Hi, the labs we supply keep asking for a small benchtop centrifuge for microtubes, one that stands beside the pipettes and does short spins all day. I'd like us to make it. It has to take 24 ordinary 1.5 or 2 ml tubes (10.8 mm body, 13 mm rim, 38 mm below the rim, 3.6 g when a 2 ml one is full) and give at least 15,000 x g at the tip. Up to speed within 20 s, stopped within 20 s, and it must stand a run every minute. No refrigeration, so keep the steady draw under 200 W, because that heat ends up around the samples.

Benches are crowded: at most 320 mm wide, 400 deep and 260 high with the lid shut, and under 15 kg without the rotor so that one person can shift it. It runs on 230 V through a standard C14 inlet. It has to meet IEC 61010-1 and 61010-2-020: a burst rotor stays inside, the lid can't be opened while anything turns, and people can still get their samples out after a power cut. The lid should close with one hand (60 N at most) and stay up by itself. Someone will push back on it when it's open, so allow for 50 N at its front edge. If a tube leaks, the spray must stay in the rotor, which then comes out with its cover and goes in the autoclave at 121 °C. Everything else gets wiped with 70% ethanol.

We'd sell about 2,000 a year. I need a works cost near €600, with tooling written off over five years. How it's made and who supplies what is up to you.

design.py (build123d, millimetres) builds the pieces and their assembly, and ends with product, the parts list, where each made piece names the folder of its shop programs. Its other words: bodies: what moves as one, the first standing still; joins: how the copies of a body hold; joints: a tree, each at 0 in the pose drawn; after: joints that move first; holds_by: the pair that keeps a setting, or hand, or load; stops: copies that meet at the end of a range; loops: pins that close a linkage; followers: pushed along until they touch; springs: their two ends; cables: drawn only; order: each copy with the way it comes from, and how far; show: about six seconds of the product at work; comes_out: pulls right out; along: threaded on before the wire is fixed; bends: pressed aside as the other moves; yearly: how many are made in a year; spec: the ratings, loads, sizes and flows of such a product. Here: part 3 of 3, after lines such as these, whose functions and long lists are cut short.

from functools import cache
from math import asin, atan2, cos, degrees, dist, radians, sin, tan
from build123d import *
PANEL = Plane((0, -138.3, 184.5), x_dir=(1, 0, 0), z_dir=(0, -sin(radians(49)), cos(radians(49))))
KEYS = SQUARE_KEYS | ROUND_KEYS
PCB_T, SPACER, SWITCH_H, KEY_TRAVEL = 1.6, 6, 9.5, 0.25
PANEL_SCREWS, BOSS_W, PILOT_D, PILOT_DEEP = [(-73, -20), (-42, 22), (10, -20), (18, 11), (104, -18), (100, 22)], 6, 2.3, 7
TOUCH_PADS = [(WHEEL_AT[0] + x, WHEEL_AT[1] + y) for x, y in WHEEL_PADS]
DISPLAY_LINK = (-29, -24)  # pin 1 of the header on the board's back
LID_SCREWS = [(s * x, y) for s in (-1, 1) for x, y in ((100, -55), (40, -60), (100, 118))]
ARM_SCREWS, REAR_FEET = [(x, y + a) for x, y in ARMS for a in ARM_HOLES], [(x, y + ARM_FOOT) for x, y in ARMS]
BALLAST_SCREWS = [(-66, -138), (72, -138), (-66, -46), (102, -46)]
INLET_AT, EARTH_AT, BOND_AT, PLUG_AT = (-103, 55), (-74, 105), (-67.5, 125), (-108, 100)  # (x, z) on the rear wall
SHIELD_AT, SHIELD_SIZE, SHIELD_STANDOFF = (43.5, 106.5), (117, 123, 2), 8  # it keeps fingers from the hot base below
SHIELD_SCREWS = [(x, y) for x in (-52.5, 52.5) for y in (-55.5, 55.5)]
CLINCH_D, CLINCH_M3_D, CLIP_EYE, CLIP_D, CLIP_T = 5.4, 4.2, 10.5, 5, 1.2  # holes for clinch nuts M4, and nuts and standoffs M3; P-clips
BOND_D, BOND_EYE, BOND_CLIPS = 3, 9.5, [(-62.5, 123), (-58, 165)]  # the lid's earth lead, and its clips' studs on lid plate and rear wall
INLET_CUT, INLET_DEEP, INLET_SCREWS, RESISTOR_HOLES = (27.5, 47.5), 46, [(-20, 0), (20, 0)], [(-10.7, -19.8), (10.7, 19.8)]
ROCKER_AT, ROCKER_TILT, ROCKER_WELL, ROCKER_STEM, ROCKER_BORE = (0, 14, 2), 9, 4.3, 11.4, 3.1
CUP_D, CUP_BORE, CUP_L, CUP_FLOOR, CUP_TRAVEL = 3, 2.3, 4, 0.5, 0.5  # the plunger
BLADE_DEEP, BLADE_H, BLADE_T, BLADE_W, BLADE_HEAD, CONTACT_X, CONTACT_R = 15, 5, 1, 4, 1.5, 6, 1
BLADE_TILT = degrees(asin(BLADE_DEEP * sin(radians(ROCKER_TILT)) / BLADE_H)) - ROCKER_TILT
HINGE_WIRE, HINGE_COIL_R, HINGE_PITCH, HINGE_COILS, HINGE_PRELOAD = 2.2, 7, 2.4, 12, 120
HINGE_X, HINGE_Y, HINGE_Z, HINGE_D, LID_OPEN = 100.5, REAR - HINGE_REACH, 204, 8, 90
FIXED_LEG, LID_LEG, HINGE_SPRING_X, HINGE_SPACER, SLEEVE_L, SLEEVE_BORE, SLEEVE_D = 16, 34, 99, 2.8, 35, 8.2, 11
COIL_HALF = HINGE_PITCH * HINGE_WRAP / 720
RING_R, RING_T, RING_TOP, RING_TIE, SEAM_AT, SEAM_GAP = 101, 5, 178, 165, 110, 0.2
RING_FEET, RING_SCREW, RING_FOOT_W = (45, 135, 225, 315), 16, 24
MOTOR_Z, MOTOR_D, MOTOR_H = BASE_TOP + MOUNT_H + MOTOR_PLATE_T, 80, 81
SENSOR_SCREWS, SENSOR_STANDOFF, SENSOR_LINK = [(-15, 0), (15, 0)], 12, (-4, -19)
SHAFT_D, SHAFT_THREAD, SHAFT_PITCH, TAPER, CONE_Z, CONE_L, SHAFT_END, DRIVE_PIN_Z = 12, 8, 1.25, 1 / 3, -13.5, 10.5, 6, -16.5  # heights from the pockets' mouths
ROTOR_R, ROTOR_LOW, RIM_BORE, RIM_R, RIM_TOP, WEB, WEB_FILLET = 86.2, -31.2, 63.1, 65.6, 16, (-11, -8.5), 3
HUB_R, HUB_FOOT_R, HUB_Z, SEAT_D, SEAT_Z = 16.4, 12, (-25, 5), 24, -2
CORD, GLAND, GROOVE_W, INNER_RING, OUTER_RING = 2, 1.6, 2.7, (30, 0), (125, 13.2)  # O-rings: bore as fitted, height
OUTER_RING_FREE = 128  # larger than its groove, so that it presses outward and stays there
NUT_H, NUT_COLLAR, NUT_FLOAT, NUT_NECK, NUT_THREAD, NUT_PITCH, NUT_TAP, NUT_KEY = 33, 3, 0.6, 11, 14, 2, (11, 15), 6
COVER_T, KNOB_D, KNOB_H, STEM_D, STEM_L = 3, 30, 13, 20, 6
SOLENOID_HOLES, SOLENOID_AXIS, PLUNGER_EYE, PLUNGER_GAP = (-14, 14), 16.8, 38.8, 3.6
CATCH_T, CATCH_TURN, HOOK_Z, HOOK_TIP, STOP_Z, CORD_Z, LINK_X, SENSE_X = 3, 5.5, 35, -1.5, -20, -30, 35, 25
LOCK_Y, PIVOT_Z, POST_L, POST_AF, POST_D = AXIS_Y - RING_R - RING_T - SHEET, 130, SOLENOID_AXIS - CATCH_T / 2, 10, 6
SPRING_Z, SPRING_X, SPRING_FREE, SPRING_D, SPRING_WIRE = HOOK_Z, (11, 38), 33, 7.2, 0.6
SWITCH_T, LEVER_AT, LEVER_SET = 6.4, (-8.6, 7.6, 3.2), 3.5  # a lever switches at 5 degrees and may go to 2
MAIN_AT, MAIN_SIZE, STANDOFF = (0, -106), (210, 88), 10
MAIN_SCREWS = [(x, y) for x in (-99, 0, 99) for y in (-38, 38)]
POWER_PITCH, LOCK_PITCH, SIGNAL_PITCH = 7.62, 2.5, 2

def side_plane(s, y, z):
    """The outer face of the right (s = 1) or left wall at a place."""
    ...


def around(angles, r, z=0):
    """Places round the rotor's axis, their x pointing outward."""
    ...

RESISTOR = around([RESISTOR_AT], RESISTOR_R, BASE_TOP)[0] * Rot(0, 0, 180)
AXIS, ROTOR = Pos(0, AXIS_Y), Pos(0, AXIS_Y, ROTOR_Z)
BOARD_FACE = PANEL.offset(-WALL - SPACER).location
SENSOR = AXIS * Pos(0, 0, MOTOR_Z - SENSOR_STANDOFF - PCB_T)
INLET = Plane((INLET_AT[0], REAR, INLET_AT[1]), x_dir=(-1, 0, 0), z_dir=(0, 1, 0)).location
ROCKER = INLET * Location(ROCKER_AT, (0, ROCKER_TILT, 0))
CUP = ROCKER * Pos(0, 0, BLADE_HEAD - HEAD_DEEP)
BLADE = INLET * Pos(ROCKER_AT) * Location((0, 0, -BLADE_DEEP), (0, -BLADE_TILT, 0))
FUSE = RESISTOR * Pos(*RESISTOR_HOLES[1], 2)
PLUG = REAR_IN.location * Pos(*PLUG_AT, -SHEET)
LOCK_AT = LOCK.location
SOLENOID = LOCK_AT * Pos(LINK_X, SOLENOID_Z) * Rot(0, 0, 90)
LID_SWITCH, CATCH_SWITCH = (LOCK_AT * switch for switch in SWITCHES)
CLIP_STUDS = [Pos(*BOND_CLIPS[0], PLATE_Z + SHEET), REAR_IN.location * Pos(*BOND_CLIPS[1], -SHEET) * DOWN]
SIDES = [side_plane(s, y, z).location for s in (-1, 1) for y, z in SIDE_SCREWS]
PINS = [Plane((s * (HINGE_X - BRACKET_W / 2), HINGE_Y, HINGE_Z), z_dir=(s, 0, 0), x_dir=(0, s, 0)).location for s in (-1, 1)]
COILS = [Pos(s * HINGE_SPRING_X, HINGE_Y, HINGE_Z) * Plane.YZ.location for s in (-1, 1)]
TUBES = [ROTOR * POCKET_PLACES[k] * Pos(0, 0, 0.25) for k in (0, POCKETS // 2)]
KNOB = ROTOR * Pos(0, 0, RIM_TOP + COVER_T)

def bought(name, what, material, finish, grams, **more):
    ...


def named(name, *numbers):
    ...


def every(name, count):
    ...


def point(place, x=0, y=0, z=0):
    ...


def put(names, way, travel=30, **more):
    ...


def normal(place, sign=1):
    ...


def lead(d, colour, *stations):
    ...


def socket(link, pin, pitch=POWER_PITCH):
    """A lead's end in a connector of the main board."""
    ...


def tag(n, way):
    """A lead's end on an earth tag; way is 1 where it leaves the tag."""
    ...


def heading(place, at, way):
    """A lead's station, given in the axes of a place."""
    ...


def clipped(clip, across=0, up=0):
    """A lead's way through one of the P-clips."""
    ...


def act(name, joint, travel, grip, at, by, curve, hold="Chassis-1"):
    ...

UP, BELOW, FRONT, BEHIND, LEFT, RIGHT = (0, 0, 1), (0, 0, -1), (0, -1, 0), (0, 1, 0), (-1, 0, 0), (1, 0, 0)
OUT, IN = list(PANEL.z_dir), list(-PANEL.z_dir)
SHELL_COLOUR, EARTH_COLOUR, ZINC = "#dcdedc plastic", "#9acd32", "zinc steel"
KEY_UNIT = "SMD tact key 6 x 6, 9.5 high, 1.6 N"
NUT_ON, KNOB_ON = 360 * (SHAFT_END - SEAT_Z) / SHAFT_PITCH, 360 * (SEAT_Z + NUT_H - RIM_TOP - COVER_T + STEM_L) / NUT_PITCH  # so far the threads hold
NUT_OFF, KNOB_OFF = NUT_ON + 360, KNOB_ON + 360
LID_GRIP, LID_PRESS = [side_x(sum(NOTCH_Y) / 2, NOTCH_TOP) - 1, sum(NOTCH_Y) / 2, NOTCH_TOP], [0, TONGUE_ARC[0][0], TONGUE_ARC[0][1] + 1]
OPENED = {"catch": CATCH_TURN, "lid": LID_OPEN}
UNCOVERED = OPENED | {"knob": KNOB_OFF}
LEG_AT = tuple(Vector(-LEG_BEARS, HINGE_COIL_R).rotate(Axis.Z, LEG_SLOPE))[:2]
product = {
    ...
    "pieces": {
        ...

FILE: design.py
        **bought("Link pin", "slotted spring pin ISO 8752 4 x 16, heavy duty", "spring steel", "steel", 0.9),
        **bought("Switch pin", "slotted spring pin ISO 8752 3 x 16, heavy duty", "spring steel", "steel", 0.5),
        **bought("Release plug", "snap-in plug for a 10 mm hole, head 13 with pull knob; the cord is knotted through it", "pa6", "red plastic", 0.5),
        **bought("Cable clip", "nylon P-clip 5 mm, 10 wide, M4, black", "pa6", "black plastic", 0.5),
        **bought("Lid lead clip", "nylon P-clip 3 mm, 10 wide, M4, black", "pa6", "black plastic", 0.4),
        **bought("Speed display", "segment LCD with I2C driver and green LED backlight, 3.3 V 0.1 W, view 48 x 24", "glass", "#6fb020 plastic", 14),
        **bought("Time display", "segment LCD with I2C driver and green LED backlight, 3.3 V 0.1 W, view 31 x 24", "glass", "#6fb020 plastic", 9),
        **bought("Key switch", KEY_UNIT, "pa6", "black plastic", 0.25),
        **bought("Key button", KEY_UNIT, "pom", "grey plastic", 0.09),
        **bought("Wheel contact", "SMD pogo pin 2 x 9, working height 8.2", "brass", "brass", 0.15),
        **bought("Knob circlip", "external circlip 20 x 1.2, stainless", "stainless spring steel 301", "stainless steel", 1.3),
        **bought("Nut circlip", "bore circlip DIN 472 24 x 1.2, stainless", "stainless spring steel 301", "stainless steel", 1.6),
        **bought("Tube", "microcentrifuge tube 1.5 ml, filled", "PP medical", "clear", 2.6, prop=True),
        **{f"{name} O-ring": {"bought": f"ORING {bore}x{CORD}", "material": "rubber EPDM"} for name, bore in (("Inner", INNER_RING[0]), ("Outer", OUTER_RING_FREE))},  # 50 Shore A, greased
        "Side screw": {"bought": "ISO10642 M4x8", "finish": "stainless steel"},
        **{name: {"bought": size} for name, size in {  # the lock posts, and screws in metal with no locking nut or spring washer, have a locking patch
            "Chassis nut": "CLINCH M4", "Bracket nut": "CLINCH M4", "Foot screw": "ISO7045 M4x8", "Rear foot screw": "ISO7045 M4x6", "Arm screw": "ISO7380 M4x8", "Ballast screw": "ISO7380 M4x8", "Release screw": "ISO7380 M4x8",
            "Shield standoff": f"STANDOFF M3x{SHIELD_STANDOFF}", "Shield screw": "ISO10642 M3x8", "Clip screw": "ISO7045 M4x8", "Inlet screw": "ISO10642 M3x10", "Inlet nut": "ISO10511 M3",
            "Earth stud": "STUD M4x12", "Earth nut": "ISO10511 M4", "Clip stud": "STUD M4x12", "Clip nut": "ISO10511 M4",
            "Resistor nut": "CLINCH M3", "Resistor screw": "ISO7045 M3x8", "Striker guide": "STANDOFF M3x14",
            "Main standoff": f"STANDOFF M3x{STANDOFF}", "Sensor standoff": f"STANDOFF M3x{SENSOR_STANDOFF}", "Sink screw": "ISO7045 M3x16", "Board screw": "ISO7045 M3x6",
            "Mount screw": "ISO7380 M6x8", "Mount washer": "DIN137 M6", "Mount nut": "ISO7040 M6", "Motor screw": "ISO7380 M5x12", "Motor washer": "DIN137 M5", "Motor cover screw": "ISO7045 M3x8",
            "Ring screw": "ISO7380 M5x8", "Anchor screw": "ISO7380 M5x12", "Anchor nut": "ISO7040 M5", "Tie screw": "ISO7380 M5x10", "Tie shim": "ISO7089 M5",
            "Post clip": "DIN6799 4", "Spring seat screw": "ISO4762 M3x8", "Spring seat nut": "ISO10511 M3", "Solenoid screw": "ISO7380 M4x5", "Solenoid washer": "DIN137 M4",
            "Switch screw": "ISO7045 M2x10", "Switch washer": "DIN137 M2", "Switch plate screw": "ISO7045 M3x6", "Panel screw": "TAPPING 2.9x8",
            "Lid screw": "TAPPING 3.5x13", "Bracket screw": "ISO7380 M4x8", "Hinge clip": "DIN6799 6"}.items()},
    },
    "bodies": {
        "frame": ["Chassis-1"],  # with the motor, which sways a little on its mounts
        "lid": ["Lid plate-1", "Lid collar-1", "Lid shell-1", "Sight glass-1", "Striker-1", *every("Lid screw", len(LID_SCREWS)), *every("Bracket screw", 2), *every("Bracket nut", 2),
                "Earth stud-5", "Earth tag-5", "Earth nut-5", "Clip stud-1", "Lid lead clip-1", "Clip nut-1"],
        "catch": ["Catch-1", "Switch pin-1"],
        "plunger": ["Solenoid plunger-1", "Link pin-1"],
        "lid lever": ["Switch lever-1"],
        "catch lever": ["Switch lever-2"],
        "rocker": ["Mains rocker-1", "Rocker spring-1"],
        "rocker plunger": ["Rocker plunger-1"],
        "contact": ["Contact blade-1"],
        "spindle": ["Motor shaft-1"],
        "rotor": ["Rotor-1", "Rotor shroud-1", "Inner O-ring-1", "Outer O-ring-1", "Nut circlip-1"],
        "nut": ["Rotor nut-1"],
        "knob": ["Cover knob-1", "Knob circlip-1"],
        "cover": ["Rotor cover-1"],
        "tube 1": ["Tube-1"],
        "tube 2": ["Tube-2"],
        **{f"{key} key": named("Key button", n) for n, key in enumerate(KEYS, 1)},
    },
    "joins": [
        *[[copy, "Chassis-1", "press"] for copy in every("Chassis nut", 22) + every("Main standoff", len(MAIN_SCREWS)) + every("Shield standoff", len(SHIELD_SCREWS)) + every("Resistor nut", 2) + every("Earth stud", 3) + ["Clip stud-2"]],
        *[[copy, "Motor plate-1", "press"] for copy in every("Sensor standoff", 2) + ["Earth stud-4"]],
        *[[copy, "Lid plate-1", "press"] for copy in every("Bracket nut", 2) + ["Earth stud-5", "Clip stud-1"]],
        *[[copy, "Lock frame-1", "press"] for copy in every("Striker guide", 2)],
        *[[copy, "Display board-1", "solder"] for copy in every("Key switch", len(KEYS)) + every("Wheel contact", len(TOUCH_PADS)) + ["Speed display-1", "Time display-1"]],
        *[[copy, "Housing-1", "glue"] for copy in ("Panel film-1", "Speed pane-1", "Time pane-1", "Wheel board-1")],
        ["Lid collar-1", "Lid plate-1", "weld"],
        ["Inverter module-1", "Main board-1", "solder"],
        ["Link pin-1", "Solenoid plunger-1", "press"],
        ["Switch pin-1", "Catch-1", "press"],
        ["Rim seal-1", "Bowl-1", "press"],
        ["Release plug-1", "Chassis-1", "snap"],
        ["Knob circlip-1", "Cover knob-1", "snap"],
        ["Nut circlip-1", "Rotor-1", "snap"],
        ["Rotor shroud-1", "Rotor-1", "crimp"],
    ],
    "joints": [
        {"name": "catch", "type": "hinge", "on": "frame", "moves": "catch", "at": point(LOCK_AT), "axis": BEHIND, "range": [0, CATCH_TURN]},
        {"name": "plunger", "type": "slide", "on": "frame", "moves": "plunger", "at": point(LOCK_AT, LINK_X, 0, SOLENOID_AXIS), "axis": BELOW, "range": [0, PLUNGER_GAP - 0.2]},
        {"name": "lid", "type": "hinge", "on": "frame", "moves": "lid", "at": [0, HINGE_Y, HINGE_Z], "axis": LEFT, "range": [0, LID_OPEN], "after": {"catch": CATCH_TURN}},  # in closing, the striker itself cams the catch aside
        *[{"name": f"{part} switch", "type": "hinge", "on": "frame", "moves": f"{part} lever", "at": point(switch, *LEVER_AT), "axis": normal(switch), "range": [2 - LEVER_SET, 12.5 - LEVER_SET]}
          for part, switch in (("lid", LID_SWITCH), ("catch", CATCH_SWITCH))],
        {"name": "mains", "type": "hinge", "on": "frame", "moves": "rocker", "at": point(ROCKER), "axis": BELOW, "range": [0, 2 * ROCKER_TILT]},
        {"name": "rocker plunger", "type": "slide", "on": "rocker", "moves": "rocker plunger", "at": point(CUP), "axis": normal(CUP), "range": [0, CUP_TRAVEL]},
        {"name": "contact", "type": "hinge", "on": "frame", "moves": "contact", "at": point(BLADE), "axis": UP, "range": [0, 2 * BLADE_TILT]},
        {"name": "spin", "type": "hinge", "on": "frame", "moves": "spindle", "at": point(ROTOR), "axis": UP},
        {"name": "nut", "type": "screw", "on": "spindle", "moves": "nut", "at": point(ROTOR), "axis": UP, "pitch": SHAFT_PITCH, "range": [0, NUT_OFF], "comes_out": True, "after": UNCOVERED},
        {"name": "knob", "type": "screw", "on": "nut", "moves": "knob", "at": point(ROTOR), "axis": UP, "pitch": NUT_PITCH, "range": [0, KNOB_OFF], "comes_out": True, "after": OPENED},
        {"name": "cover", "type": "hinge", "on": "knob", "moves": "cover", "at": point(KNOB), "axis": UP},
        {"name": "rotor", "type": "slide", "on": "spindle", "moves": "rotor", "at": point(ROTOR), "axis": UP, "range": [0, 40], "comes_out": True, "holds_by": "hand", "after": UNCOVERED | {"nut": NUT_OFF}},
        *[{"name": f"tube {n}", "type": "slide", "on": "rotor", "moves": f"tube {n}", "at": point(tube), "axis": normal(tube), "range": [0, 100], "comes_out": True, "after": UNCOVERED} for n, tube in enumerate(TUBES, 1)],
        *[{"name": f"{key} key", "type": "slide", "on": "frame", "moves": f"{key} key", "at": point(PANEL.location, *at), "axis": IN, "range": [0, KEY_TRAVEL]} for key, at in KEYS.items()],
    ],
    "stops": [
        {"joint": "lid", "at": LID_OPEN, "between": ["Lid plate-1", "Hinge bracket-2"]},
        {"joint": "rotor", "at": 0, "between": ["Rotor-1", "Motor shaft-1"]},
        *[{"joint": "catch", "at": at, "between": ["Catch-1", "Lock post-2"]} for at in (0, CATCH_TURN)],
        *[{"joint": "contact", "at": at, "between": ["Contact blade-1", "Mains inlet-1"]} for at in (0, 2 * BLADE_TILT)],
    ],
    "loops": [{"between": ["catch", "plunger"], "type": "slot", "at": point(LOCK_AT, LINK_X, 0, SOLENOID_AXIS), "axis": BEHIND, "along": RIGHT},
              {"between": ["rocker", "contact"], "type": "slot", "at": point(BLADE, z=BLADE_H), "axis": UP, "along": normal(ROCKER)}],
    "followers": [{"joint": "lid switch", "between": ["Switch lever-1", "Striker-1"], "toward": 1}, {"joint": "catch switch", "between": ["Switch lever-2", "Switch pin-1"], "toward": 1},
                  {"joint": "rotor", "between": ["Nut circlip-1", "Rotor nut-1"], "toward": -1},
                  {"joint": "rocker plunger", "between": ["Rocker plunger-1", "Contact blade-1"], "toward": -1}],
    "bends": [["Rim seal-1", "Lid plate-1"], ["Inner O-ring-1", "Rotor cover-1"], ["Outer O-ring-1", "Rotor cover-1"]],  # the film too bends, under a finger
    "springs": [
        {"copy": "Catch spring-1", "from": ["frame", point(LOCK_AT, SPRING_X[1], SPRING_Z, SOLENOID_AXIS)], "to": ["catch", point(LOCK_AT, SPRING_X[0], SPRING_Z, SOLENOID_AXIS)]},
        {"copy": "Rocker spring-1", "from": ["rocker", point(ROCKER)], "to": ["rocker plunger", point(CUP, z=CUP_FLOOR)]},
        *[{"copy": f"Hinge spring-{n}", "from": ["frame", point(coil, HINGE_COIL_R, -FIXED_LEG, -COIL_HALF)], "to": ["lid", point(coil, *LEG_AT, COIL_HALF)]} for n, coil in enumerate(COILS, 1)],
    ],
    "cables": [  # leads at mains voltage are double-insulated
        lead(2.4, EARTH_COLOUR, (point(INLET, 0, -11.5, -INLET_DEEP - 7), FRONT), ((-106, 114, 64), UP), ((-100, 138, 85), (0.5, 1, 0)), ((-78, 165, 80), (0.5, 1, 0)), tag(0, -1)),
        lead(2.4, EARTH_COLOUR, tag(3, 1), ((-26, 8, 24), (0, -1, -1)), tag(2, -1)),
        {"d": BOND_D, "finish": EARTH_COLOUR + " plastic", "through": [
            ["lid", *tag(4, 1)], *[["lid", point(CLIP_STUDS[0], -BOND_EYE, end, CLIP_T + BOND_D / 2), BEHIND] for end in (-5, 6)],
            ["lid", [-54, 151, 207], BEHIND], ["lid", [-66, 170, 199], BEHIND], ["frame", [-68, 179, 186], BELOW],
            *[["frame", point(CLIP_STUDS[1], -BOND_EYE, end, CLIP_T + BOND_D / 2), BELOW] for end in (-6, 6)], ["frame", *tag(1, -1)]]},
        *[lead(2.4, colour, (point(INLET, 7 - 14 * k, -15.5, -INLET_DEEP - 7), FRONT), ((-118 + 3 * k, 95, 36), (-0.2, -1, -0.4)), *clipped("mains", 2.4 * k - 1.2), ((-108 + 3 * k, -28, 42), (0.5, -1, 0.6)), ((-70, -56 + 4 * k, 58), (1, -0.4, 0)), socket("mains", k))
          for k, colour in enumerate(("brown", "blue"))],
        *[lead(2.2, colour, (point(AXIS, 7 * k - 7, -MOTOR_D / 2 - 6, MOTOR_Z + 10), FRONT), ((4 * k + 2, 0, 30), (0, -1, -1.5)), *clipped("motor", 1.15 * k - 1.15, 1.3 if k == 1 else -0.65),
               ((14 + 3 * k, -47 + 2 * k, 26), (0.6, -0.6, 1)), ((44, -56 + 3 * k, 52), (1, -0.3, 0.2)), socket("motor", k)) for k, colour in enumerate(("black", "brown", "grey"))],
        lead(2.4, "white", heading(FUSE, (-3, 28, 3), BEHIND), *[heading(RESISTOR, *at) for at in (((-1, 60, 7), LEFT), ((-7, 50, 8), FRONT), ((0, 34, 8), FRONT))]),
        *[lead(2.4, "white", *start, ((104, 59 + 5 * s, 22 + 3 * s), (1, -1, 0)), *clipped("brake", 1.2 * s), ((106, -40, 48 + 3 * s), (-0.5, -1, 0.3)), socket("brake", k))
          for k, s, start in ((0, -1, [heading(FUSE, (3, 28, 3), BEHIND)]),
                              (1, 1, [heading(RESISTOR, *at) for at in (((0, -34, 8), FRONT), ((-9, -45, 12), LEFT), ((-18, -30, 17), BEHIND), ((-13, 30, 18), (0.2, 1, 0)))]))],
        *[lead(1.5, colour, (point(SOLENOID, -20 + 4 * k, 18, 27), LEFT), ((-70, -70, 68 + 4 * k), LEFT), socket("lock", k, LOCK_PITCH)) for k, colour in enumerate(("red", "black"))],
        *[lead(1.3, "yellow", (point(LID_SWITCH, x, -8.5, 3.2), LEFT), ((-88 + 2 * k, -52, 135), BELOW), socket("lock", 2 + k, LOCK_PITCH)) for k, x in enumerate((-8, 0.8))],
        *[lead(1.3, "orange", (point(CATCH_SWITCH, x, -8.5, 2), FRONT), ((2, -55.5, 144 + 2 * k), LEFT), ((-30, -50, 142 + 2 * k), LEFT), ((-82 - 2 * k, -50, 120), BELOW), socket("lock", 5 - k, LOCK_PITCH)) for k, x in enumerate((-8, 0.8))],
        lead(4.8, "grey", (point(SENSOR * Pos(*SENSOR_LINK), 2 * SIGNAL_PITCH, -2, PCB_T + 2.5), FRONT), ((-4, 10, 22), FRONT), *clipped("sensor"), ((-30, -50, 18), LEFT), ((-95, -55, 40), (-1, -1, 1)), ((-106, -95, 50), FRONT), socket("sensor", 2, SIGNAL_PITCH)),
        lead(5, "grey", (point(BOARD_FACE * Pos(*DISPLAY_LINK), -5 * SIGNAL_PITCH, 0, -PCB_T - 2), IN),  # its loop lets the housing be lifted off; its sheath is rated for mains
             ((-45, -112, 125), (0, 1, -0.4)), ((-72, -88, 112), (-1, 0, -0.25)), ((-100, -115, 100), (0, -1, -0.25)), ((-74, -142, 90), (1, 0, -0.25)),
             ((-48, -116, 82), (0, 1, -0.2)), ((-72, -92, 76), (-1, 0, -0.1)), ((-92, -120, 68), (0.2, -1, -0.3)), socket("panel", 5, SIGNAL_PITCH)),
        {"d": 1.5, "finish": "red cord", "through": [  # the manual release runs round the guard ring to its plug in the rear wall
            *[["catch", point(LOCK_AT, 0, CORD_Z, POST_L + w), BEHIND] for w in (CATCH_T + 1, 0)], ["catch", point(LOCK_AT, -8, CORD_Z, POST_L - 3), (-1, 0.5, 0)],
            *[["frame", point(at), list(-Plane(at).y_dir)] for at in around((235, 208, 180), RING_R + RING_T + 2, PLUG_AT[1])], ["frame", point(PLUG, z=9), BEHIND]]},
    ],
    "order": [
        {"put": ["Chassis-1"]},
        *[put(named("Chassis nut", *numbers), normal(SIDES[numbers[0] - 1], -1), 10) for numbers in ((1, 2, 3), (4, 5, 6))],
        put([*named("Chassis nut", 7, 8, 9, 10, 11, 12), *every("Shield standoff", len(SHIELD_SCREWS))], UP), put([*named("Chassis nut", 13, 14, 15, 16), *every("Main standoff", len(MAIN_SCREWS)), *every("Resistor nut", 2), "Earth stud-3"], BELOW),
        put("Earth stud-1", BEHIND), put([*named("Chassis nut", 17, 18, 19, 20, 21, 22), "Earth stud-2", "Clip stud-2"], FRONT),
        put("Earth tag-1", FRONT), put("Earth nut-1", FRONT), put("Earth tag-3", UP), put("Earth nut-3", UP),
        put("Ballast-1", BELOW), put(every("Ballast screw", len(BALLAST_SCREWS)), UP), put(every("Foot arm", 2), BELOW), put(every("Arm screw", len(ARM_SCREWS)), BELOW),
        put(every("Foot", 2), BELOW), put(every("Foot screw", 2), BELOW), put(every("Rear foot", 2), BELOW), put(every("Rear foot screw", 2), BELOW), put(every("Cable clip", 4), UP), put(every("Clip screw", 4), UP),
        put("Brake resistor-1", UP), put("Thermal fuse-1", UP), put(every("Resistor screw", 2), UP),
        put(every("Rubber mount", 3), UP), put(every("Mount washer", 3), BELOW), put(every("Mount screw", 3), BELOW),
        {"group": "drive", "steps": [
            {"put": ["Motor plate-1"]}, put(every("Sensor standoff", 2), UP), put("Earth stud-4", BELOW), put("Earth tag-4", UP), put("Earth nut-4", UP),
            put(["Motor-1", "Motor shaft-1"], UP), put(every("Motor washer", 4), BELOW), put(every("Motor screw", 4), BELOW), put("Sensor board-1", BELOW), put(named("Board screw", 7, 8), BELOW)]},
        put("@drive", UP, 60), put(every("Mount nut", 3), UP),
        {"group": "power", "steps": [{"put": ["Main board-1"]}, put("Inverter module-1", UP), put("Heat sink-1", UP), put(every("Sink screw", 2), BELOW)]},
        put("@power", UP, 60), put(every("Board screw", len(MAIN_SCREWS)), UP, 60),
        {"group": "guard", "steps": [
            {"put": ["Guard ring-1"]}, put(every("Ring foot", 4), BELOW),
            *[put(named("Ring screw", n), (cos(radians(a)), sin(radians(a)), 0)) for n, a in enumerate(RING_FEET, 1)],
            {"group": "lock", "steps": [
                {"put": ["Lock frame-1"]}, put(every("Striker guide", 2), BEHIND), put("Spring seat screw-1", LEFT, 12), put("Spring seat nut-1", RIGHT),
                put(every("Switch plate", 2), FRONT), put(every("Switch plate screw", 4), FRONT),
                *[put([f"Lock switch-{n}", f"Switch lever-{n}"], FRONT) for n in (1, 2)], put(every("Switch washer", 4), FRONT), put(every("Switch screw", 4), FRONT),
                put(every("Lock post", 2), FRONT), {"group": "catch", "steps": [{"put": ["Catch-1"]}, put("Switch pin-1", FRONT)]}, put("@catch", FRONT),
                put(["Solenoid-1", "Solenoid plunger-1"], BELOW), put(every("Solenoid washer", 2), BEHIND), put(every("Solenoid screw", 2), BEHIND), put("Link pin-1", FRONT)]},
            put("@lock", FRONT), put(every("Post clip", 2), BELOW, 8), put("Catch spring-1", FRONT)]},  # the posts are screwed in by turns, with a spanner behind the catch
        put("@guard", UP, 200), put(every("Anchor screw", 4), BELOW), put(every("Anchor nut", 4), UP), put("Tie shim-1", UP), put("Tie shim-2", UP), put("Tie screw-1", BEHIND),
        put("Base shield-1", BELOW), put(every("Shield screw", len(SHIELD_SCREWS)), BELOW),
        put(["Mains inlet-1", "Mains rocker-1", "Rocker plunger-1", "Rocker spring-1", "Contact blade-1"], BEHIND, 60), put(every("Inlet screw", 2), BEHIND), put(every("Inlet nut", 2), FRONT, 12),
        put("Release plug-1", BEHIND), put("Release cover-1", BEHIND), put(every("Release screw", 2), BEHIND), put("Bowl-1", UP, 100), put("Motor cover-1", UP, 100), put(every("Motor cover screw", 3), UP),
        {"group": "case", "steps": [
            {"put": ["Housing-1"]}, put(["Speed pane-1", "Time pane-1", "Wheel board-1"], OUT), put("Panel film-1", OUT),
            {"group": "display", "steps": [
                {"put": ["Display board-1"]}, *[put([f"Key switch-{n}", f"Key button-{n}"], OUT) for n in range(1, len(KEYS) + 1)],
                put(["Speed display-1", "Time display-1"], OUT), put(every("Wheel contact", len(TOUCH_PADS)), OUT)]},
            put("@display", IN, 20, path=[[20 * v for v in IN], [0, 40, -60], [0, 0, -160]]), put(every("Panel screw", len(PANEL_SCREWS)), IN, 12)]},
        put("@case", UP, 220), *[put(named("Side screw", *numbers), normal(side_plane(s, 0, 0).location)) for s, numbers in ((-1, (1, 2, 3)), (1, (4, 5, 6)))],
        put("Rim seal-1", UP),
        {"group": "rotor", "steps": [{"put": ["Rotor-1"]}, put("Rotor shroud-1", BELOW), put("Rotor nut-1", UP), put("Nut circlip-1", UP, 40), put(["Inner O-ring-1", "Outer O-ring-1"], UP)]},
        put("@rotor", UP, 90), *[put(f"Tube-{n}", normal(tube), 42) for n, tube in enumerate(TUBES, 1)],
        {"group": "cover", "steps": [{"put": ["Rotor cover-1"]}, put("Cover knob-1", UP), put("Knob circlip-1", BELOW)]},
        put("@cover", UP, 50),
        {"group": "lid", "steps": [
            {"put": ["Lid plate-1"]}, put(every("Bracket nut", 2), UP), put(["Earth stud-5", "Clip stud-1"], BELOW), put("Lid collar-1", BELOW), put(["Earth tag-5", "Lid lead clip-1"], UP), put(["Earth nut-5", "Clip nut-1"], UP),
            put("Striker-1", BELOW), put(every("Bracket screw", 2), BELOW), put(every("Hinge spring", 2), BEHIND, 50),
            *[put(f"Spring sleeve-{n}", normal(pin, -1), 40) for n, pin in enumerate(PINS, 1)], put(every("Hinge bracket", 2), BEHIND), put(every("Hinge spacer", 2), UP),
            *[put(f"Hinge pin-{n}", normal(pin, -1), 50) for n, pin in enumerate(PINS, 1)], put(every("Hinge clip", 2), BELOW, 10),
            put("Sight glass-1", UP), put("Lid shell-1", UP, 50), put(every("Lid screw", len(LID_SCREWS)), BELOW)]},
        put("@lid", UP, 60), put(named("Bracket screw", 3, 4, 5, 6), BEHIND),  # it is fitted standing open, its springs nearly slack
        put(["Earth tag-2", "Lid lead clip-2"], BEHIND), put(["Earth nut-2", "Clip nut-2"], BEHIND),
    ],
    "show": [
        {"move": {"mains": 2 * ROCKER_TILT}, "seconds": 0.2},
        {"move": {"stop key": KEY_TRAVEL, "catch": CATCH_TURN}, "seconds": 0.4},
        {"move": {"lid": LID_OPEN, "stop key": 0}, "seconds": 1.4},
        {"move": {"spin": 180}, "seconds": 1.2},
        {"move": {"lid": 0}, "seconds": 1.2},
        {"move": {"catch": 0, "start key": KEY_TRAVEL}, "seconds": 0.3},
        {"move": {"spin": 2160, "start key": 0}, "light": True, "seconds": 1.5, "steady": True},
    ],

    "spec": {
        "size": [277, 399, 233], "grams": 14600, "volts": 230, "watts": 170, "rpm": 13500, "rcf": 17317,  # grams without the rotor; watts at speed, the 15 s ramp adds 140 on average
        "mates": [["Rotor-1", "tube 1.5 hole"], ["Rotor-1", "tube 2 hole"]],
        "wetted": ["Rotor-1", "Rotor cover-1", "Inner O-ring-1", "Outer O-ring-1"], "meets": ["water", "ethanol", "autoclave"], "range_c": [2, 121],
        "acts": [
            act("switch on", "mains", (0, 2 * ROCKER_TILT), "Mains rocker-1", point(INLET, -7, 14, 6), ["Rocker spring-1", ["Rocker plunger-1", "Contact blade-1"]],
                [[0, 0], [0.3, 3], [4.5, 1.6], [ROCKER_TILT, 0.3], [13.5, -1], [17.7, -2.2], [2 * ROCKER_TILT, 2]]),
            act("key press", "stop key", (0, KEY_TRAVEL), f"Key button-{len(KEYS)}", point(PANEL.location, *KEYS["stop"]), ["bought dome"], [[0, 0], [0.15, 2], [0.2, 1.2], [KEY_TRAVEL, 3]]),  # the finger presses through the film
            act("lid open", "lid", (0, LID_OPEN), "Lid shell-1", LID_GRIP, every("Hinge spring", 2), [[0, -0.7], [10, 0], [35, 0.7], [60, 0], [LID_OPEN, -1.9]]),
            act("lift", "rotor", (40, 0), "Rotor-1", point(ROTOR, RIM_R, 0, RIM_TOP - 5), [["Rotor-1", "Motor shaft-1"]], [[40, -4.5], [1, -4.5], [0, 2]]),  # its nut screws it down the last 8 mm
            act("rotor fix", "nut", (NUT_ON, 0), "Rotor nut-1", point(ROTOR, NUT_THREAD / 2, 0, SEAT_Z + NUT_H - NUT_KEY / 2), [["Rotor nut-1", "Rotor-1"], ["Rotor-1", "Motor shaft-1"]], [[NUT_ON, 10], [30, 30], [0, 5000]], "Rotor-1"),  # with a 6 mm key
            act("tube from hole", "tube 1", (0, 40), "Tube-1", point(TUBES[0], 0, 0, 2), [["Tube-1", "Rotor-1"]], [[0, 0.03], [40, 0.02]], "Rotor-1"),
            act("rotor lid", "knob", (KNOB_ON, 0), "Cover knob-1", point(KNOB, KNOB_D / 2, 0, KNOB_H / 2), [["Cover knob-1", "Rotor cover-1"], "greased O-rings, which the cover enters without turning"], [[KNOB_ON, 20], [1100, 20], [900, 100], [450, 350], [40, 200], [0, 1000]], "Rotor-1"),
            act("lid latch", "lid", (LID_OPEN, 0), "Lid shell-1", LID_PRESS, [*every("Hinge spring", 2), "Catch spring-1", "bending of the rim seal's lip"], [[LID_OPEN, 1.7], [60, 0], [35, -0.6], [10, 0], [3, 4], [0.6, 8], [0, 25]]),
        ],
    },
}
